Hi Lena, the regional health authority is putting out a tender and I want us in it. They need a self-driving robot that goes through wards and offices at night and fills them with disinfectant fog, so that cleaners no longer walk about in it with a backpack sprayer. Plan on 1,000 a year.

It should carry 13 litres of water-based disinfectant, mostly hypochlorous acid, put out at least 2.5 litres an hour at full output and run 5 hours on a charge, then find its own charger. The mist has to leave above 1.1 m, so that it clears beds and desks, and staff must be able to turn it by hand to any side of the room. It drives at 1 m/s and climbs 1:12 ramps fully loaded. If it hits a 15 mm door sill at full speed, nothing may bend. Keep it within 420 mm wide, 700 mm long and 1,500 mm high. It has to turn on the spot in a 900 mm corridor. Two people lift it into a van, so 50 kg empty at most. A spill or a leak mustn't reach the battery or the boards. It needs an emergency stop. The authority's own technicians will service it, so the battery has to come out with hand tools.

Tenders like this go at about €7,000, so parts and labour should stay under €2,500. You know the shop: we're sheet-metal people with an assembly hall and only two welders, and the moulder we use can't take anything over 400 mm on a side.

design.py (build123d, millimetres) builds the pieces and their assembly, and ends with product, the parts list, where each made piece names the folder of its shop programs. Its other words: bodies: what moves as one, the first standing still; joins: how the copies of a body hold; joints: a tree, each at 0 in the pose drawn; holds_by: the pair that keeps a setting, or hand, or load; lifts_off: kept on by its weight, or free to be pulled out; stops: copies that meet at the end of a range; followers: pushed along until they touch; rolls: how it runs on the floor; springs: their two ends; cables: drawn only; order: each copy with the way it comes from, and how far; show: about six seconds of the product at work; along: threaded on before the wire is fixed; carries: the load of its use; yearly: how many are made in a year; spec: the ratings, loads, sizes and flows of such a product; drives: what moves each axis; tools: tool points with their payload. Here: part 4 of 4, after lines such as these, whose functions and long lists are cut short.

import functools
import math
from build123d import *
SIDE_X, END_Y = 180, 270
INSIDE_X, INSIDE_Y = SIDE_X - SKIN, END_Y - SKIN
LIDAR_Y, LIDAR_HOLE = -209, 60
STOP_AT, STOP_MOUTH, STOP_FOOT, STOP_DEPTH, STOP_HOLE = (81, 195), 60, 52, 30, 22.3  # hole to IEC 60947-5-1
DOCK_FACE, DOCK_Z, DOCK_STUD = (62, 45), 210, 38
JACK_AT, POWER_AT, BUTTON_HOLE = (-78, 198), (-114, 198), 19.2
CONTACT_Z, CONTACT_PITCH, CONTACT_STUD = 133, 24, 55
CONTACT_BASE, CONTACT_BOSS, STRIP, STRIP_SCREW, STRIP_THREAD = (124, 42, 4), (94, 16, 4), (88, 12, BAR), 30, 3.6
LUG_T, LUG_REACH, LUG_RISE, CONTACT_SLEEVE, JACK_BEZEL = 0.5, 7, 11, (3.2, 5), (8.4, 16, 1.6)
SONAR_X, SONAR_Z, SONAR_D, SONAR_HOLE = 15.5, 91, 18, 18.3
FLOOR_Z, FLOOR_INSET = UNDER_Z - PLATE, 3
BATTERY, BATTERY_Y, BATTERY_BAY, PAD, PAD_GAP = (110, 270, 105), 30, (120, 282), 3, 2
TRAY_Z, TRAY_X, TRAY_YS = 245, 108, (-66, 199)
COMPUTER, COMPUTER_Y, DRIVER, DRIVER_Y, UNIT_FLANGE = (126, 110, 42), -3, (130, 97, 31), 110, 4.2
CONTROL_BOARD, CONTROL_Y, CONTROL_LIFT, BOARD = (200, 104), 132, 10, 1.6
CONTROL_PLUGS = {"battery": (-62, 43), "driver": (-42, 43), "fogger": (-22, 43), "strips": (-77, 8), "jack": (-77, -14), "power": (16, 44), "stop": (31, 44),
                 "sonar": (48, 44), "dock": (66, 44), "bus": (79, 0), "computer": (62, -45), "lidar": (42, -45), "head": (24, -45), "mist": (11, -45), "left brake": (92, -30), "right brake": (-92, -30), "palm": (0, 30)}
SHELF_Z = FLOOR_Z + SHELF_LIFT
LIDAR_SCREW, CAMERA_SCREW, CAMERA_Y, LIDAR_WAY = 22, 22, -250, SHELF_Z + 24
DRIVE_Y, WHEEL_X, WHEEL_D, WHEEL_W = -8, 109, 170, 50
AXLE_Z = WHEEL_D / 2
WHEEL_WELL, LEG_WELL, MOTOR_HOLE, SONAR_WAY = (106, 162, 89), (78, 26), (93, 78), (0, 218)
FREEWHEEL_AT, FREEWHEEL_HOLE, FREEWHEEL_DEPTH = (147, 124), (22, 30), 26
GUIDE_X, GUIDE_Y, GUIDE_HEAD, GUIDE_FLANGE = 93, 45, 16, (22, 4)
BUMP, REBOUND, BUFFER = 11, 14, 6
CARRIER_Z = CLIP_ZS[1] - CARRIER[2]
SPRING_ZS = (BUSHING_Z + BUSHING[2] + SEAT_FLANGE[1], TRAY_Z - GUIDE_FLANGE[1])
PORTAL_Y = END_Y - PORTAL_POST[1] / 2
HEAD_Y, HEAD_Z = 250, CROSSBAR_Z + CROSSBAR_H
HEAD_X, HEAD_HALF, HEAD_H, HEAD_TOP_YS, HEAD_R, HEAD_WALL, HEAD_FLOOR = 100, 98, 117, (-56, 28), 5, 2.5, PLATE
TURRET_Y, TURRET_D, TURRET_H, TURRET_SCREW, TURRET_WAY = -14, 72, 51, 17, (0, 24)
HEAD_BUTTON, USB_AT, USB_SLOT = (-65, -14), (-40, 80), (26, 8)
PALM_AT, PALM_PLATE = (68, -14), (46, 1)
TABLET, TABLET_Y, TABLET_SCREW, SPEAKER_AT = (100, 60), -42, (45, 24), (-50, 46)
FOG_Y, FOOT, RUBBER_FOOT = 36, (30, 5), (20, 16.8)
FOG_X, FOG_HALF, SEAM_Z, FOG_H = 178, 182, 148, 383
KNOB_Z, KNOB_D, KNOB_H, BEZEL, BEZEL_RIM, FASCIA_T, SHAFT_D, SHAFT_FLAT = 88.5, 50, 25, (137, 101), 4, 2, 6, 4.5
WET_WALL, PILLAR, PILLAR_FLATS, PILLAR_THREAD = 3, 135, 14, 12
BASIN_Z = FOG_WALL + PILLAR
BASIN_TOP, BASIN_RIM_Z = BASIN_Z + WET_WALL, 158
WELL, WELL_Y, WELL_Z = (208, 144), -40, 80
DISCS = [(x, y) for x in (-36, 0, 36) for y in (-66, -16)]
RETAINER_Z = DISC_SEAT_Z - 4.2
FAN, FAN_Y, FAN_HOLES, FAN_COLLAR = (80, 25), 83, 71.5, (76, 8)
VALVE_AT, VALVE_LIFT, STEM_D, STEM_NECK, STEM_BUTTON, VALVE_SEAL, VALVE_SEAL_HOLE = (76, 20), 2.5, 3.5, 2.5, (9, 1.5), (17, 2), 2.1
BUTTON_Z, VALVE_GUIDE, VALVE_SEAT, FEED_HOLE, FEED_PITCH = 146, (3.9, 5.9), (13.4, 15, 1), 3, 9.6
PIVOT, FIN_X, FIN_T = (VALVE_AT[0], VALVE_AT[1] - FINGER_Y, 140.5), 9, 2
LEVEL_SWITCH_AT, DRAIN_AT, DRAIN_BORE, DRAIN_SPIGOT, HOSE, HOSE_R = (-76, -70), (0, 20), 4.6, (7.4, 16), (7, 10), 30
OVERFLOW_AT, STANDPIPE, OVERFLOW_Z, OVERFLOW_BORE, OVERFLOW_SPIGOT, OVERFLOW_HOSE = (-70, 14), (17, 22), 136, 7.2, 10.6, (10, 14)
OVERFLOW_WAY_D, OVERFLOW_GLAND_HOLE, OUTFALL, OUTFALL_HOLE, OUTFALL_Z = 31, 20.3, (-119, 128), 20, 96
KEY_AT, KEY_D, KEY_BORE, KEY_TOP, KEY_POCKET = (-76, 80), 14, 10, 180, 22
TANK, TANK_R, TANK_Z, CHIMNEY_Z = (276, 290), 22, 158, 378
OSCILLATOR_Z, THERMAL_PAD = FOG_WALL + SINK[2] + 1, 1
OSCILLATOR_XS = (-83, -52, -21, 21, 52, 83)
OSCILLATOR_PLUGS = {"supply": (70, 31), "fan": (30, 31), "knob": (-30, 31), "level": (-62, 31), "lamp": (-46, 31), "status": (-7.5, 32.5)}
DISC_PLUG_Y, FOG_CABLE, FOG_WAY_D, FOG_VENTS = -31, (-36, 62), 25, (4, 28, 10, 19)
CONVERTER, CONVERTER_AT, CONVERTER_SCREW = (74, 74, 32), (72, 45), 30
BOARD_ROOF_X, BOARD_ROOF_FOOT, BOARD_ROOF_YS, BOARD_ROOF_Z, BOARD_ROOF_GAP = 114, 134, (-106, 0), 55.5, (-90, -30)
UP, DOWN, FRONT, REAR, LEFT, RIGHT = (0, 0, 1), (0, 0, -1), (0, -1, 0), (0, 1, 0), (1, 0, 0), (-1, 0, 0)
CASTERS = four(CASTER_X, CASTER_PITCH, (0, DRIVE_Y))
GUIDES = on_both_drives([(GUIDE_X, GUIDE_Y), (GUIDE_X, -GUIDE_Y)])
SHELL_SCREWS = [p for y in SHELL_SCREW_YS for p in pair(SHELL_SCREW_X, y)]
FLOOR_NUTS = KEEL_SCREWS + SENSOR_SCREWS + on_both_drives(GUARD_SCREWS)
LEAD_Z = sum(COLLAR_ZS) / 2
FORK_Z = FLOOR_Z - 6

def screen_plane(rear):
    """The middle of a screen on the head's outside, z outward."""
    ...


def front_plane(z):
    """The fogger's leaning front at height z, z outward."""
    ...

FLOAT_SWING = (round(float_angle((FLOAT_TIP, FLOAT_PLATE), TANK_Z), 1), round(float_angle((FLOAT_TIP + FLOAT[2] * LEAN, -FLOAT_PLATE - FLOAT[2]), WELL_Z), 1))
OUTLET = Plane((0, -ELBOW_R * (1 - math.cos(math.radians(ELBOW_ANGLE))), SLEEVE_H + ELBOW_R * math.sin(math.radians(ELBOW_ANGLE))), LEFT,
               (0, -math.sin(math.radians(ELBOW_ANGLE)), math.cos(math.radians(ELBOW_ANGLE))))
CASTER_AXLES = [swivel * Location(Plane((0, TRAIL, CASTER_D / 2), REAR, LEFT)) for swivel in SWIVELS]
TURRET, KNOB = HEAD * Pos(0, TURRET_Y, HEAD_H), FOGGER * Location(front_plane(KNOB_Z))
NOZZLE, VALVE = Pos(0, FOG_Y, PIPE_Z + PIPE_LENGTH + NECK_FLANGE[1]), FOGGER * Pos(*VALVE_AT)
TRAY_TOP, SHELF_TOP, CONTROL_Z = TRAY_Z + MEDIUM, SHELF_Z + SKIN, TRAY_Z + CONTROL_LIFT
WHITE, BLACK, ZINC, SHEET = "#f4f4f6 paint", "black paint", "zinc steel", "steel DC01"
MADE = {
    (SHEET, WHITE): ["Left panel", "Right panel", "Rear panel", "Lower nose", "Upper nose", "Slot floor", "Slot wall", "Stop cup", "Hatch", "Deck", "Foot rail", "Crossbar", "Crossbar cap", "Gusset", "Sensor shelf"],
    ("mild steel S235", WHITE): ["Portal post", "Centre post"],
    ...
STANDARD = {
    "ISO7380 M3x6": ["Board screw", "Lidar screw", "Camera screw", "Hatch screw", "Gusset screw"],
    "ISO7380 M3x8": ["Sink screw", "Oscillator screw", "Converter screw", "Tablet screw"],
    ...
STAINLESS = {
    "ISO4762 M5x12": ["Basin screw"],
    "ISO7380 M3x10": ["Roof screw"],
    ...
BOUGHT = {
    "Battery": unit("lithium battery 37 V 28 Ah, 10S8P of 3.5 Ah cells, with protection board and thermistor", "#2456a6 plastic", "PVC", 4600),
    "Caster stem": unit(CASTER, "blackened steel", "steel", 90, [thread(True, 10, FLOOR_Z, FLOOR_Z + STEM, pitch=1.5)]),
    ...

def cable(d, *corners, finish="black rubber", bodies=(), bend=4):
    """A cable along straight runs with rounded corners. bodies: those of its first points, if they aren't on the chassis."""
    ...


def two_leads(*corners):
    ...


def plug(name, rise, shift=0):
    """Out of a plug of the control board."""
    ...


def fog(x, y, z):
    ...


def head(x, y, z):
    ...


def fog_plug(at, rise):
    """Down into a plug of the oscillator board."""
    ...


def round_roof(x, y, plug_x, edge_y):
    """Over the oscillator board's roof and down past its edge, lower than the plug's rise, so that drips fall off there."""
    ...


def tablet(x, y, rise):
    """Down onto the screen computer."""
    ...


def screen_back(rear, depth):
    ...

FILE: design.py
def motor_leads(side, s):
    """Three single phase wires and the lead of encoder and Hall sensors, each in one run through sleeve and axle, with a slack loop under the floor plate."""
    leads = []
    for d, along, across, up, reach, colour in ((1.8, -0.4, 0, 1.6, 37, "yellow"), (1.8, 1.2, 0.95, 0, 37, "green"), (1.8, 1.2, -0.95, 0, 37, "blue"), (2.2, 1.3, 0, -1.85, -26, "black")):
        x, y, z = s * (WHEEL_X + LEAD_Z + along), DRIVE_Y + across, AXLE_Z + up
        loop, hole = s * (66 - across), (s * (MOTOR_HOLE[0] - across), MOTOR_HOLE[1] - up)
        leads.append(cable(d, (x, y, AXLE_Z + reach), (x, y, z), (loop, y, z), (loop, 30, z), (*hole, z - 10), (*hole, DRIVER_SIDE_Z + across), (s * DRIVER[0] / 2, hole[1], DRIVER_SIDE_Z + across),
                           finish=f"{colour} rubber", bodies=[f"{side} carrier"] * 5, bend=3))
    return leads


def freewheel(s, along, z):
    """Down onto a pole of a freewheel switch."""
    x, y = s * FREEWHEEL_AT[0], FREEWHEEL_AT[1] + along
    return [(x, y, z), (x, y, FLOOR_Z + FREEWHEEL_DEPTH)]


def brake_leads(side, s):
    """Three cores from the driver's phase terminals to the freewheel switch, and on to the relay that shorts them; two that loop the stop chain through the switch."""
    y, back = CONTROL_Y + CONTROL_PLUGS[f"{side} brake"][1], INSIDE_Y - STOP_DEPTH - 40
    return [cable(4.2, (s * DRIVER[0] / 2, y, DRIVER_SIDE_Z), (s * 120, y, DRIVER_SIDE_Z), *freewheel(s, -9, 190)),
            cable(4.2, *plug(f"{side} brake", 34), (s * 140, y, CONTROL_Z + 34), *freewheel(s, 0, 250)),
            cable(3, (STOP_AT[0] + 3 * s, back, STOP_AT[1]), (STOP_AT[0] + 3 * s, 173, STOP_AT[1]), (s * 130, 173, STOP_AT[1]), *freewheel(s, 9, 175), finish="yellow rubber")]


def through_deck(name, rise, shift, z):
    """From a plug of the control board through the deck's gland, to height z in the fogger."""
    x, y = FOG_CABLE[0] + shift, FOG_CABLE[1]
    return [*plug(name, rise), (x, y + FOG_Y, CONTROL_Z + rise), fog(x, y, z)]


CONVERTER_IN, CONVERTER_OUT = (CONVERTER_AT[0] - CONVERTER[0] / 2, FOG_CABLE[1], 20), (OSCILLATOR_PLUGS["supply"][0], CONVERTER_AT[1] - CONVERTER[1] / 2, 20)
DRIVER_SIDE_Z, SOCKET_Z = TRAY_Z - 20, TRAY_TOP + COMPUTER[2] / 2 - 2
COMPUTER_FRONT, COMPUTER_BACK = COMPUTER_Y - COMPUTER[1] / 2 + 3, COMPUTER_Y + COMPUTER[1] / 2 - 3


def copies_of(name, *numbers):
    return [f"{name}-{n}" for n in numbers]


def every(name, count):
    return copies_of(name, *range(1, count + 1))


def put(names, way=UP, travel=40, **more):
    return {"put": [names] if isinstance(names, str) else names, "from": [round(v, 4) for v in way], "travel": travel, **more}


def first(name):
    return {"put": [name]}


def hub_steps(k):
    """Builds hub motor k aside and clamps it in its carrier."""
    out, inward = (LEFT, RIGHT) if k == 1 else (RIGHT, LEFT)
    bearing = lambda n: [f"Bearing outer ring-{n}", f"Bearing inner ring-{n}"]
    return [
        {"group": f"cover {k}", "steps": [first(f"Hub cover-{k}"), put(f"Lip seal-{k}", inward), put(bearing(2 * k - 1), out), put(f"Encoder ring-{k}", out)]},
        {"group": f"rim {k}", "steps": [first(f"Hub shell-{k}"), put(f"Tyre-{k}", out, 60), put(f"Hub motor rotor-{k}", inward), put(bearing(2 * k), inward, 60)]},
        {"group": f"wheel {k}", "steps": [
            first(f"Axle-{k}"), put(f"Lead sleeve-{2 * k - 1}"), put(f"Lead sleeve-{2 * k}", DOWN), put(f"Hub motor stator-{k}", out), put(f"Encoder board-{k}", inward, 60), put(copies_of("Encoder screw", *range(3 * k - 2, 3 * k + 1)), inward),
            put(f"@cover {k}", inward, 60), put(f"@rim {k}", out, 60), put(copies_of("Cover screw", *range(6 * k - 5, 6 * k + 1)), inward)]},
        put(f"@wheel {k}", DOWN, 120), put(f"Axle cap-{k}", DOWN), put(copies_of("Cap screw", 2 * k - 1, 2 * k), DOWN)]


def carrier_steps(k):
    """Builds carrier k on its rods; each is then held down against its spring's 9 N and screwed from below."""
    guides = (2 * k - 1, 2 * k)
    bushings = [step for n in guides for step in (
        {"group": f"bushing {n}", "steps": [first(f"Ball bushing-{n}"), put(f"Bushing clip-{n + 4}")]}, put(f"@bushing {n}", UP, 60), put(f"Bushing clip-{n}", DOWN, 70))]
    rods = [step for n in guides for step in (
        {"group": f"rod {n}", "steps": [first(f"Guide rod-{n}"), put(f"Bump buffer-{n}", DOWN, 110)]}, put(f"@rod {n}", UP, 150), put(f"Rebound buffer-{n}", DOWN))]
    return [{"group": f"carrier {k}", "steps": [first(f"Wheel carrier-{k}"), *bushings]},
            {"group": f"guides {k}", "steps": [first(f"@carrier {k}"), put(copies_of("Spring seat", *guides)), put(copies_of("Suspension spring", *guides), UP, 20), *rods]},
            put(f"@guides {k}", UP, 100)]


SIDES = ("left", "right")
CASTER_NAMES = ("rear left", "front left", "rear right", "front right")
SHELL_NUTS = [every("Shell nut", len(SHELL_SCREWS))[k::2] for k in (0, 1)]
OUTWARD, INWARD = tuple(front_plane(KNOB_Z).z_dir), tuple(-front_plane(KNOB_Z).z_dir)

product = {
    "name": "Mobile disinfection fogging robot",
    "yearly": 1000,
    "pieces": {
        **{name: {"folder": name.lower().replace(" ", "_"), "material": material, "finish": finish} for (material, finish), names in MADE.items() for name in names},
        **{name: {"bought": part, **({"finish": ZINC} if name.endswith("screw") else {})} for part, names in STANDARD.items() for name in names},
        **{name: {"bought": part, "finish": "stainless steel", "material": "stainless steel 316"} for part, names in STAINLESS.items() for name in names},
        **BOUGHT,
    },
    "bodies": {
        "chassis": ["Floor plate-1"],
        **{f"{side} carrier": [*(f"{name}-{k}" for name in ("Wheel carrier", "Axle cap", "Axle", "Hub motor stator", "Encoder board")),
                               *(f"{name}-{n}" for name in ("Ball bushing", "Bushing clip", "Spring seat", "Cap screw", "Lead sleeve", "Bearing inner ring") for n in (2 * k - 1, 2 * k)),
                               *copies_of("Bushing clip", 2 * k + 3, 2 * k + 4),
                               *copies_of("Encoder screw", *range(3 * k - 2, 3 * k + 1))] for k, side in enumerate(SIDES, 1)},
        **{f"{side} wheel": [*(f"{name}-{k}" for name in ("Hub shell", "Hub cover", "Tyre", "Hub motor rotor", "Encoder ring", "Lip seal")),
                             *copies_of("Bearing outer ring", 2 * k - 1, 2 * k), *copies_of("Cover screw", *range(6 * k - 5, 6 * k + 1))] for k, side in enumerate(SIDES, 1)},
        **{f"{name} fork": [f"Caster fork-{k}"] for k, name in enumerate(CASTER_NAMES, 1)},
        **{f"{name} caster": [f"Caster wheel-{k}"] for k, name in enumerate(CASTER_NAMES, 1)},
        "knob": ["Knob-1", "Knob ring-1", "Fog control shaft-1"],
        "nozzle": ["Nozzle-1", "Nozzle mouth-1"],
        "float": ["Float-1"],
        "valve": ["Valve stem-1", "Valve seal-1"],
    },
    "joins": [
        # TIG welds, ground flush where they show; the beads aren't drawn
        *[[a, b, "weld"] for a in ("Left panel-1", "Right panel-1") for b in ("Rear panel-1", "Lower nose-1", "Upper nose-1", "Slot floor-1")],
        *[[a, b, "weld"] for a in every("Slot wall", 2) for b in ("Slot floor-1", "Upper nose-1")],
        ["Slot floor-1", "Lower nose-1", "weld"], ["Stop cup-1", "Rear panel-1", "weld"], ["Crossbar cap-1", "Crossbar-1", "weld"],
        *[[a, b, "weld"] for a in (*every("Portal post", 2), "Centre post-1") for b in ("Foot rail-1", "Crossbar-1")],
        *[[a, "Floor plate-1", "weld"] for a in every("Caster rib", 2)],  # three stitches of 25 a side
        ["Tank rim-1", "Tank-1", "weld"],  # by hot plate
        # Nuts, studs and standoffs clinch themselves into the sheet
        *[[a, panel_copy, "press"] for panel_copy, nuts in zip(("Left panel-1", "Right panel-1"), SHELL_NUTS) for a in nuts],
        *[[a, "Upper nose-1", "press"] for a in every("Nose nut", 2)],
        *[[a, "Floor plate-1", "press"] for a in every("Floor nut", len(FLOOR_NUTS)) + every("Strap stud", 8)],
        *[[a, "Rear panel-1", "press"] for a in every("Panel stud", 4) + every("Hatch nut", 4)],
        *[[a, "Electronics tray-1", "press"] for a in every("Board standoff", 6) + every("Tray nut", 8)],
        *[[a, "Crossbar cap-1", "press"] for a in every("Head nut", 4)],
        *[[f"Gusset nut-{4 * k + n}", sheet, "press"] for k in (0, 1) for n, sheet in enumerate((f"Portal post-{k + 1}", "Foot rail-1", "Deck-1", "Deck-1"), 1)],
        # Grommets and clip-in fittings
        *[[a, "Floor plate-1", "snap"] for a in (*every("Floor grommet", 3), "Outfall grommet-1", *every("Freewheel switch", 2))], ["Level lamp-1", "Basin-1", "press"],
        ["Shelf grommet-1", "Sensor shelf-1", "snap"], ["Rail grommet-1", "Foot rail-1", "snap"], ["Upper grommet-1", "Upper plate-1", "snap"], ["Head grommet-1", "Crossbar cap-1", "snap"],
        *[[a, "Rear panel-1", "snap"] for a in every("Sonar", 2)], ["USB socket-1", "Head floor-1", "snap"],
        # Running gear; the stators get retaining compound too
        *[[f"{name}-{n}", f"Guide rod-{n}", "press"] for name in ("Rebound buffer", "Bump buffer") for n in range(1, 5)],
        *[[f"Bushing clip-{n + upper}", f"Ball bushing-{n}", "snap"] for n in range(1, 5) for upper in (0, 4)],
        *[[f"Lead sleeve-{n}", f"Axle-{(n + 1) // 2}", "press"] for n in range(1, 5)],
        *[join for k in (1, 2) for join in (
            [f"Hub motor stator-{k}", f"Axle-{k}", "press"],
            [f"Bearing outer ring-{2 * k - 1}", f"Hub cover-{k}", "press"], [f"Bearing outer ring-{2 * k}", f"Hub shell-{k}", "press"],
            [f"Lip seal-{k}", f"Hub cover-{k}", "press"], [f"Encoder ring-{k}", f"Hub cover-{k}", "glue"], [f"Hub motor rotor-{k}", f"Hub shell-{k}", "glue"], [f"Tyre-{k}", f"Hub shell-{k}", "glue"],
            *([pad, f"Battery strap-{k}", "glue"] for pad in (f"Strap pad-{k}", *copies_of("Side pad", 2 * k - 1, 2 * k))), [f"Side pad-{k + 4}", f"Battery stop-{k}", "glue"])],
        # Pads are self-adhesive; panes, bezel and brackets sit on elastic tape that isn't drawn
        ["Battery pad-1", "Keel-1", "glue"], ["Speaker-1", "Head floor-1", "glue"], *[[a, "Fogger base-1", "glue"] for a in every("Rubber foot", 4)],
        ["Deck seal-1", "Foot rail-1", "glue"], ["Window lip-1", "Upper plate-1", "glue"],
        ["Nose window-1", "Lower nose-1", "glue"], ["Level window-1", "Tank housing-1", "glue"], ["Turret window-1", "Turret-1", "glue"],
        *[[f"Screen tape-{k}", other, "glue"] for k, screen_copy in enumerate(("Face screen-1", "Touch screen-1"), 1) for other in (screen_copy, "Head shell-1")],
        ["Bezel-1", "Fogger base-1", "glue"], ["Fascia-1", "Fogger base-1", "glue"],
        ["Mist pipe-1", "Collar-1", "glue"], ["Pipe neck-1", "Mist pipe-1", "glue"], ["Nozzle mouth-1", "Nozzle-1", "glue"], *[[a, "Tank housing-1", "glue"] for a in every("Housing bracket", 2)],
        ["Knob-1", "Fog control shaft-1", "press"], ["Knob ring-1", "Knob-1", "clamp"],
        ["Drain hose-1", "Basin-1", "press"], ["Drain hose-1", "Drain coupling-1", "press"], *[[a, "Drain hose-1", "clamp"] for a in every("Hose clip", 2)],
        ["Overflow hose-1", "Basin-1", "press"], ["Overflow clip-1", "Overflow hose-1", "clamp"], ["Outfall valve-1", "Overflow hose-1", "press"],
        ["Flap seal-1", "Tank-1", "press"], ["Flap seal-2", "Lid-1", "press"],
        ["Valve seal-1", "Valve stem-1", "press"],  # stretched round its seat
        ["Tank-1", "Basin-1", "rests"], ["Lid-1", "Tank rim-1", "rests"],
    ],
    "joints": [
        *[{"name": f"{side} suspension", "type": "slide", "on": "chassis", "moves": f"{side} carrier", "at": [s * GUIDE_X, DRIVE_Y, CARRIER_Z], "axis": UP, "range": [-REBOUND, BUMP]} for side, s in zip(SIDES, (1, -1))],
        *[{"name": f"{side} wheel", "type": "hinge", "on": f"{side} carrier", "moves": f"{side} wheel", "at": [s * (WHEEL_X + WHEEL_W / 2), DRIVE_Y, AXLE_Z], "axis": LEFT} for side, s in zip(SIDES, (1, -1))],
        *[{"name": f"{name} swivel", "type": "hinge", "on": "chassis", "moves": f"{name} fork", "at": [*at, FORK_Z], "axis": UP} for name, at in zip(CASTER_NAMES, CASTERS)],
        *[{"name": f"{name} caster", "type": "hinge", "on": f"{name} fork", "moves": f"{name} caster", "at": list(axle.position), "axis": LEFT} for name, axle in zip(CASTER_NAMES, CASTER_AXLES)],
        {"name": "fog knob", "type": "hinge", "on": "chassis", "moves": "knob", "at": list(KNOB.position), "axis": INWARD, "range": [0, 270], "holds_by": ["Fog control-1", "Fog control shaft-1"]},
        {"name": "nozzle aim", "type": "hinge", "on": "chassis", "moves": "nozzle", "at": list(NOZZLE.position), "axis": UP, "lifts_off": True, "holds_by": ["Nozzle seal-1", "Nozzle-1"]},
        {"name": "float", "type": "hinge", "on": "chassis", "moves": "float", "at": fog(*PIVOT), "axis": LEFT, "range": FLOAT_SWING, "holds_by": "load"},
        {"name": "feed valve", "type": "slide", "on": "chassis", "moves": "valve", "at": fog(*VALVE_AT, TANK_Z), "axis": UP, "range": [0, VALVE_LIFT]},
    ],
    "stops": [
        *[stop for k, side in enumerate(SIDES, 1) for stop in (
            {"joint": f"{side} suspension", "at": -REBOUND, "between": [f"Ball bushing-{2 * k}", f"Rebound buffer-{2 * k}"]},
            {"joint": f"{side} suspension", "at": BUMP, "between": [f"Spring seat-{2 * k}", f"Bump buffer-{2 * k}"]})],
        {"joint": "float", "at": FLOAT_SWING[0], "between": ["Float-1", "Tank-1"]},
        {"joint": "float", "at": FLOAT_SWING[1], "between": ["Float-1", "Basin-1"]},
        {"joint": "feed valve", "at": 0, "between": ["Valve seal-1", "Tank-1"]},
        {"joint": "feed valve", "at": VALVE_LIFT, "between": ["Valve stem-1", "Tank-1"]},
    ],
    "followers": [{"joint": "feed valve", "between": ["Valve stem-1", "Float-1"], "toward": -1}],
    "springs": [
        *[{"copy": f"Suspension spring-{n}", "from": ["chassis", [*at, SPRING_ZS[1]]], "to": [f"{SIDES[(n - 1) // 2]} carrier", [*at, SPRING_ZS[0]]]} for n, at in enumerate(GUIDES, 1)],
        {"copy": "Valve spring-1", "from": ["chassis", fog(*VALVE_AT, TANK_Z)], "to": ["valve", fog(*VALVE_AT, BUTTON_Z + STEM_BUTTON[1])]},
    ],
    # Direct drive; without power its phases are shorted, and it creeps down a 1:12 ramp at 0.1 m/s, until the freewheel switches are opened to push it.
    # The speed is the controller's limit of 1 m/s
    "drives": [{"joint": f"{side} wheel", "by": [f"Hub motor stator-{k}", f"Hub motor rotor-{k}"], "rated": 5, "peak": 12, "speed": 675} for k, side in enumerate(SIDES, 1)],
    "rolls": {"along": FRONT, "wheels": [*([f"{side} wheel", f"Tyre-{k}"] for k, side in enumerate(SIDES, 1)), *([f"{name} caster", f"Caster wheel-{k}"] for k, name in enumerate(CASTER_NAMES, 1))]},
    "tools": [{"on": "Tank-1", "at": fog(0, 0, TANK_Z + WET_WALL), "payload_kg": 13}],
    "carries": [{"on": ["Tank-1"], "newtons": 130}],
    # Rails
    #   37 V pack (42 V full), 20 A fuse: control board; charging comes in through a 7 A fuse
    #   37 V behind the stop relay (20 A DC, precharged through 22 ohm), 15 A: wheel driver (two motors, 11 A each at peak torque, far less from the pack)
    #   37 V behind the fog relay (20 A DC), 5 A: fog converter (4.1 A from a flat pack)
    #   36 V 4 A from the fog converter: oscillator board, six discs at a set 0.53 A each, fan, level lamp
    #   12 V 3 A from the control board's converter, switched by the power button: computers, lidar, sonars, dock sensor, relay coils
    #   5 V from the wheel driver: Hall sensors and encoders, on leads beside the phases; 5 V USB from the computers: cameras, screens
    # The two stop buttons, in series, feed the stop and fog relays' coils and the driver's enable: the mist ends, the driver brakes, a second later it loses its supply, and then the brake relays short the phases.
    # The freewheel switches are in series with the stop buttons: while either is open, nothing drives or fogs.
    # The controller reads the volts behind both relays, and reports a welded contact.
    # The strips are dead until the dock sensor lets the charge relay close.
    # Knob and level switch carry 4 mA and give the stages their set point; the mist lead tells the controller of a dry or overfull well and of a knob left off.
    # Supply and mist lead share one gland with a two-hole seal. The basin's leads are long enough to be plugged in before it is lowered.
    # Each lead is drawn as one run, without its ties, its service loop or the motors' in-line plugs
    "cables": [
        cable(7, *plug("battery", 48), (-62, 222, CONTROL_Z + 48), (-40, 222, 150), (-40, BATTERY_Y + BATTERY[1] / 2, 150), finish="red rubber"),
        cable(6, *plug("driver", 40), (-48, 214, CONTROL_Z + 40), (-48, 214, TRAY_Z - 13.5), (-48, DRIVER_Y + DRIVER[1] / 2 - 3, TRAY_Z - 13.5), finish="red rubber"),
        cable(3, *plug("bus", 25), (122, CONTROL_Y, CONTROL_Z + 25), (122, CONTROL_Y, DRIVER_SIDE_Z), (DRIVER[0] / 2, CONTROL_Y, DRIVER_SIDE_Z)),
        *motor_leads("left", 1), *motor_leads("right", -1), *brake_leads("left", 1), *brake_leads("right", -1),
        cable(4, *plug("stop", 36), (STOP_AT[0], 208, CONTROL_Z + 36), (STOP_AT[0], 208, STOP_AT[1] + 10), finish="yellow rubber"),
        cable(3, *plug("palm", 83), (0, PORTAL_Y + 4, CONTROL_Z + 83), head(0, PORTAL_Y + 4 - HEAD_Y, 40), head(*PALM_AT, 40), head(*PALM_AT, HEAD_H + PALM_PLATE[1] - 40), finish="yellow rubber"),
        cable(3.5, *plug("power", 62), (POWER_AT[0], 244, CONTROL_Z + 62), (POWER_AT[0], 244, POWER_AT[1] + 8)),
        cable(3.5, *plug("jack", 30), (-96, 150, CONTROL_Z + 30), (-96, 232, CONTROL_Z + 30), (JACK_AT[0], 232, JACK_AT[1]), (JACK_AT[0], END_Y - 13, JACK_AT[1])),
        *[cable(2.5, *plug("strips", 70 + 3 * s, 2 * s), (x, 236 + 2 * s, CONTROL_Z + 70 + 3 * s), (x, 236 + 2 * s, z), (x, INSIDE_Y - CONTACT_BASE[2] - LUG_RISE, z), finish=colour)
          for s, colour in ((1, "red rubber"), (-1, "black rubber")) for x, z in [(LUG_REACH - STRIP_SCREW, CONTACT_Z + s * CONTACT_PITCH / 2)]],
        *[cable(2.5, *plug("sonar", 24, 2 * s), (48 + 2 * s, 206, CONTROL_Z + 24), (48 + 2 * s, 206, 200), (2 * s, SONAR_WAY[1], 140), (2 * s, SONAR_WAY[1], SONAR_Z), (s * SONAR_X, 238, SONAR_Z), (s * SONAR_X, INSIDE_Y - 18, SONAR_Z)) for s in (1, -1)],
        cable(3, *plug("dock", 50), (10, 226, CONTROL_Z + 50), (10, 226, DOCK_Z), (10, INSIDE_Y - 20, DOCK_Z)),
        cable(4, *plug("computer", 24), (48, COMPUTER_BACK + 3, CONTROL_Z + 24)),
        cable(3.5, *plug("lidar", 50), (42, -90, CONTROL_Z + 50), (3, -122, 260), (3, -122, LIDAR_WAY), (3, LIDAR_Y + 29, LIDAR_WAY)),
        cable(4, (0, COMPUTER_FRONT, SOCKET_Z), (0, -100, SOCKET_Z), (-3, -116, 230), (-3, -116, LIDAR_WAY), (-3, LIDAR_Y + 29, LIDAR_WAY), finish="blue rubber"),
        cable(4, (-24, COMPUTER_FRONT, SOCKET_Z), (-24, -118, SOCKET_Z), (-20, -118, SHELF_Z - 13), (-20, CAMERA_Y + 12, SHELF_Z - 13)),
        cable(4, *plug("head", 90), (2.5, PORTAL_Y, CONTROL_Z + 90), head(2.5, PORTAL_Y - HEAD_Y, 36), *tablet(24, 22, 36), finish="red rubber"),
        cable(4, (0, COMPUTER_BACK, SOCKET_Z), (0, 70, SOCKET_Z), (-2.5, 70, 350), (-2.5, PORTAL_Y, 350), head(-2.5, PORTAL_Y - HEAD_Y, 36), *tablet(-24, 22, 36), finish="blue rubber"),
        cable(1, screen_back(0, 0), screen_back(0, 8), *tablet(0, -24, 45), finish="orange rubber"),
        cable(1, screen_back(1, 0), screen_back(1, 14), *tablet(0, 25, 46), finish="orange rubber"),
        cable(3, head(0, TURRET_Y + 12, HEAD_H + 22), head(0, TURRET_Y + TURRET_WAY[1], HEAD_H + 22), head(0, TURRET_Y + TURRET_WAY[1], 85), *tablet(34, -20, 60)),
        cable(2.5, head(*HEAD_BUTTON, HEAD_H - 32), head(*HEAD_BUTTON, 60), *tablet(-34, -20, 40)),
        *two_leads(head(*SPEAKER_AT, HEAD_FLOOR + 16), head(*SPEAKER_AT, 32), *tablet(-35, 22, 32)),
        cable(3, head(USB_AT[0] + 12, USB_AT[1], 9), head(8, USB_AT[1], 9), head(8, 55, 9), head(30, 20, 28), *tablet(35, 22, 28)),
        cable(5, *through_deck("fogger", 76, 1.5, 50), fog(0, FOG_CABLE[1], 50), fog(12, *CONVERTER_IN[1:]), fog(*CONVERTER_IN), finish="red rubber", bend=3),
        cable(2.5, *through_deck("mist", 66, -2.6, OSCILLATOR_Z + 16), *fog_plug(OSCILLATOR_PLUGS["status"], 16), finish="grey rubber"),
        *two_leads(fog(*CONVERTER_OUT), fog(CONVERTER_OUT[0], -4, CONVERTER_OUT[2]), fog(CONVERTER_OUT[0], -4, OSCILLATOR_Z + 26), *fog_plug(OSCILLATOR_PLUGS["supply"], 26)),
        *two_leads(fog(*KEY_AT, BASIN_Z - 2), fog(*KEY_AT, OSCILLATOR_Z + 8), *fog_plug(OSCILLATOR_PLUGS["lamp"], 24)),
        *two_leads(fog(30, FAN_Y - 36, BASIN_Z - FAN[1]), fog(30, FAN_Y - 36, OSCILLATOR_Z + 8), *fog_plug(OSCILLATOR_PLUGS["fan"], 22)),
        cable(2.5, fog(0, 18 - FOG_HALF, KNOB_Z), fog(0, -135, KNOB_Z), fog(-10, -125, OSCILLATOR_Z + 8), *fog_plug(OSCILLATOR_PLUGS["knob"], 24)),
        *two_leads(fog(*LEVEL_SWITCH_AT, WELL_Z - 12), *round_roof(*LEVEL_SWITCH_AT, OSCILLATOR_PLUGS["level"][0], BOARD_ROOF_YS[1] + 5), *fog_plug(OSCILLATOR_PLUGS["level"], 21)),
        *[lead for (x, y), k in zip(DISCS, (0, 1, 2, 3, 5, 4))
          for lead in two_leads(fog(x, y, RETAINER_Z + 1.8), *round_roof(x, y, OSCILLATOR_XS[k], BOARD_ROOF_YS[0] - 8), *fog_plug((OSCILLATOR_XS[k], DISC_PLUG_Y), 21))],
    ],

    "order": [
        first("Floor plate-1"), put(every("Caster rib", 2)), put(every("Floor nut", len(FLOOR_NUTS))), put(every("Strap stud", 8), DOWN),
        put([*every("Floor grommet", 3), "Outfall grommet-1"]), put(every("Freewheel switch", 2), DOWN), put("Keel-1", DOWN), put(every("Keel screw", 6), DOWN),
        *[step for k in range(1, 5) for step in (put([f"Caster stem-{k}", f"Caster fork-{k}", f"Caster wheel-{k}"], DOWN), put(f"Caster nut-{k}"))],
        put("Battery pad-1", UP, 60), put("Battery-1", UP, 60),
        *[step for k in (1, 2) for step in (
            {"group": f"strap {k}", "steps": [first(f"Battery strap-{k}"), put(f"Strap pad-{k}", DOWN, 90), put(f"Side pad-{2 * k - 1}", RIGHT, 20), put(f"Side pad-{2 * k}", LEFT, 20)]}, put(f"@strap {k}", UP, 90),
            {"group": f"stop {k}", "steps": [first(f"Battery stop-{k}"), put(f"Side pad-{k + 4}", FRONT if k == 1 else REAR)]}, put(f"@stop {k}", UP, 90))], put(every("Strap nut", 8)),
        *carrier_steps(1), *carrier_steps(2), put(every("Frame post", 4) + every("Tray post", 2)), put(every("Post screw", 10), DOWN),
        *hub_steps(1), *hub_steps(2), put(every("Wheel guard", 2), DOWN, 120), put(every("Guard screw", 8), DOWN),
        {"group": "tray", "steps": [first("Electronics tray-1"), put(every("Board standoff", 6) + every("Tray nut", 4), DOWN), put(copies_of("Tray nut", 5, 6, 7, 8)),
                                    put("Wheel driver-1", DOWN), put(every("Driver screw", 4), DOWN), put("Navigation computer-1"), put(every("Computer screw", 4)), put("Control board-1"), put(every("Board screw", 6))]},
        {"group": "left side", "steps": [first("Left panel-1"), put(SHELL_NUTS[0])]},
        {"group": "right side", "steps": [first("Right panel-1"), put(SHELL_NUTS[1])]},
        {"group": "nose", "steps": [first("Upper nose-1"), put(every("Nose nut", 2), DOWN)]},
        {"group": "back", "steps": [first("Rear panel-1"), put(every("Panel stud", 4), REAR), put(every("Hatch nut", 4), FRONT), put("Stop cup-1", FRONT)]},
        {"group": "shell", "steps": [
            first("Slot floor-1"), put(every("Slot wall", 2)), put("@nose"), put("Lower nose-1", FRONT), put("@left side", LEFT), put("@right side", RIGHT), put("@back", REAR),
            put("Nose window-1", REAR), put("Dock sensor-1", FRONT), put("Contact block-1", FRONT), put(every("Stud nut", 4), FRONT), put(every("Charging strip", 2), REAR),
            put(every("Contact sleeve", 4), FRONT), put(every("Ring terminal", 2) + every("Strip washer", 2), FRONT), put(every("Spring washer", 4), FRONT), put(every("Strip screw", 4), FRONT),
            put(["Stop switch-1", "Emergency stop button-1"], REAR, 80), put("Stop nut-1", FRONT, 50), put("Power button-1", REAR), put("Button nut-1", FRONT), put("Jack bezel-1", REAR), put("Charging jack-1", REAR), put("Jack nut-1", FRONT)]},
        put("@shell", UP, 320), put(every("Shell screw", len(SHELL_SCREWS)), DOWN), put(every("Sonar", 2), REAR), put("Hatch-1", REAR), put(every("Hatch screw", 4), REAR),
        {"group": "sensors", "steps": [
            first("Sensor shelf-1"), put("Shelf grommet-1", REAR), put(every("Shelf spacer", 4), DOWN), put(every("Shelf screw", 4)), put("Depth camera-1", DOWN), put(every("Camera screw", 2)),
            put("Lidar-1"), put(every("Lidar screw", 4), DOWN), put("Sensor cover-1", DOWN), put(copies_of("Shelf screw", 5, 6, 7, 8), DOWN)]},
        put("@sensors", DOWN, 180), put(every("Sensor cover screw", 4), DOWN),
        {"group": "upper plate", "steps": [first("Upper plate-1"), put("Upper grommet-1"), put("Window lip-1"), put(every("Deck spacer", 10)), put(every("Spacer screw", 10), DOWN)]},
        put("@upper plate"), put(every("Upper screw", 4)), put("@tray", UP, 220), put(every("Tray screw", 6)),
        *[{"group": f"post {k}", "steps": [first(f"Portal post-{k}"), {"put": [f"Gusset nut-{4 * k - 3}"], "path": [[-s * 8, 0, 0], [0, 0, -80]]}]} for k, s in ((1, 1), (2, -1))],
        {"group": "cap", "steps": [first("Crossbar cap-1"), put(every("Head nut", 4), DOWN, 50)]},
        {"group": "portal", "steps": [
            first("Foot rail-1"), put("Gusset nut-2", RIGHT), put("Gusset nut-6", LEFT), put("@post 1"), put("@post 2"), put("Centre post-1"), put("Crossbar-1"), put("@cap", UP, 60),
            put("Rail grommet-1", DOWN), put("Deck seal-1", FRONT)]},
        {"group": "knob", "steps": [first("Knob-1"), put("Knob ring-1", INWARD)]},
        {"group": "fogger base", "steps": [
            first("Fogger base-1"), put("Heat sink-1", UP, 160), put(every("Sink screw", 4), DOWN), put("Thermal pad-1", UP, 140), put("Oscillator board-1", UP, 140), put(every("Oscillator screw", 6), UP, 140),
            put("Board roof-1", UP, 140), put(every("Roof screw", 4), DOWN), put(every("Roof nut", 4), UP, 140),
            put("Fog converter-1", UP, 160), put(every("Converter screw", 4), DOWN),
            put(["Fog control-1", "Fog control shaft-1"], INWARD), put("Control nut-1", OUTWARD), put("Bezel-1", OUTWARD), put("Fascia-1", OUTWARD), put("@knob", OUTWARD), put(every("Rubber foot", 4), DOWN)]},
        {"group": "basin", "steps": [
            first("Basin-1"), put(every("Atomiser disc", 6), DOWN), put(every("Disc retainer", 6), DOWN), put(every("Retainer screw", 12), DOWN), put("Fan-1", DOWN), put(every("Fan screw", 4), DOWN),
            put("Level switch-1", UP, 100), put("Switch nut-1", DOWN), put("Level lamp-1", DOWN),
            *[put(name, DOWN, in_place="threaded") for name in ("Drain hose-1", "Hose clip-1", "Overflow hose-1", "Overflow clip-1")]]},
        {"group": "tank housing", "steps": [first("Tank housing-1"), put("Level window-1", REAR), put("Housing bracket-1", RIGHT), put("Housing bracket-2", LEFT)]},
        {"group": "fogger on its deck", "steps": [
            first("Deck-1"), put(copies_of("Gusset nut", 3, 4), RIGHT), put(copies_of("Gusset nut", 7, 8), LEFT), put(every("Deck gland", 2)), put(every("Gland nut", 2), DOWN),
            put("Overflow gland-1"), put("Overflow gland nut-1", DOWN),
            put("Drain coupling-1", RIGHT), put("Coupling nut-1", LEFT), put(every("Fogger foot", 4)), put("@fogger base"), put(every("Basin pillar", 4), UP, 180), put(every("Pillar screw", 4), DOWN),
            put("@basin", UP, 100), put(every("Basin washer", 4)), put(every("Basin screw", 4)), put("Hose clip-2", DOWN, in_place="threaded"),
            put("Float-1", UP, 60), put("@tank housing"), put(every("Bracket screw", 4))]},
        put("@portal"), put(copies_of("Deck screw", 3, 4, 5, 6)), {"put": ["@fogger on its deck"], "path": [[0, -3, 0], [0, 0, 640]]},
        put(every("Deck screw", 2), UP, 400), put(every("Tab screw", 2)), put("Outfall valve-1", DOWN),
        put("Gusset-1", LEFT), put("Gusset-2", RIGHT), put(every("Gusset screw", 4), LEFT), put(copies_of("Gusset screw", 5, 6, 7, 8), RIGHT),
        {"group": "tank", "steps": [first("Tank-1"), put("Tank rim-1"), put("Flap seal-1", DOWN), put("Valve spring-1", DOWN), put("Valve stem-1", DOWN), put("Valve seal-1", UP, 240)]}, put("@tank", UP, 260),
        {"group": "neck", "steps": [first("Pipe neck-1"), put("Nozzle seal-1")]},
        {"group": "lid", "steps": [first("Lid-1"), put("Flap seal-2", DOWN), put("Collar-1"), put(every("Collar screw", 3), DOWN), put("Mist pipe-1", UP, 60), put("@neck")]}, put("@lid", UP, 120),
        {"group": "nozzle", "steps": [first("Nozzle-1"), put("Nozzle mouth-1", OUTLET.z_dir)]}, put("@nozzle", UP, 50),
        {"group": "head floor", "steps": [first("Head floor-1"), put("Screen computer-1"), put(every("Tablet screw", 4), DOWN), put("Speaker-1"), put("USB socket-1", DOWN)]},
        put("Head grommet-1"), put("@head floor"), put(every("Head screw", 4)),
        {"group": "head", "steps": [
            first("Head shell-1"), put("Start button-1"), put("Button nut-2", DOWN, 130), put("Stop plate-1"), put("Palm button-1"), put("Stop nut-2", DOWN, 130), put("Turret-1"), put("Ceiling camera-1", UP, 60), put(every("Turret screw", 2), UP, 60), put("Turret window-1"),
            *[put(name, screen_plane(rear).z_dir) for rear, screen_copy in enumerate(("Face screen-1", "Touch screen-1")) for name in (f"Screen tape-{rear + 1}", screen_copy)]]},
        put("@head"), put(every("Head shell screw", 4), DOWN),
    ],
    "show": [
        {"move": {"fog knob": 180, "nozzle aim": 40}, "seconds": 1},
        {"move": {"roll": 100, "rear left swivel": 180, "rear right swivel": 180}, "seconds": 0.6},
        {"move": {"roll": 600, "float": 10}, "seconds": 1.6},
        {"move": {"nozzle aim": -40, "left suspension": 6, "right suspension": 6}, "seconds": 0.8},
        {"move": {"left suspension": 0, "right suspension": 0}, "seconds": 0.4},
        {"move": {"roll": 500, "rear left swivel": 0, "rear right swivel": 0, "front left swivel": 180, "front right swivel": 180}, "seconds": 0.6},
        {"move": {"roll": 0, "nozzle aim": 0, "float": 0}, "seconds": 1.6},
    ],
    "spec": {
        # 170 W at the highest fog level, when a charge lasts 6.1 hours and a tankful 4.3
        "size": [360, None, 1343], "grams": 43000, "volts": 37, "watts": 170, "run_hours": 5,
        "flows": [
            {"of": "water", "bar": 0.02, "in": fog(VALVE_AT[0], VALVE_AT[1] - 20, TANK_Z + 10), "out": fog(0, WELL_Y, WELL_Z + 20), "open": {"float": FLOAT_SWING[1]}, "shut": {"float": 0}, "bore": 1.5},
            {"of": "water", "bar": 0.001, "in": fog(*OVERFLOW_AT, OVERFLOW_Z - 5), "out": (*OUTFALL, OUTFALL_Z - 5), "bore": 6},
            {"of": "air", "bar": 0.001, "in": fog(0, FAN_Y, BASIN_TOP + 4), "out": tuple((NOZZLE * Location(OUTLET)).position), "bore": 10},
        ],
    },
}
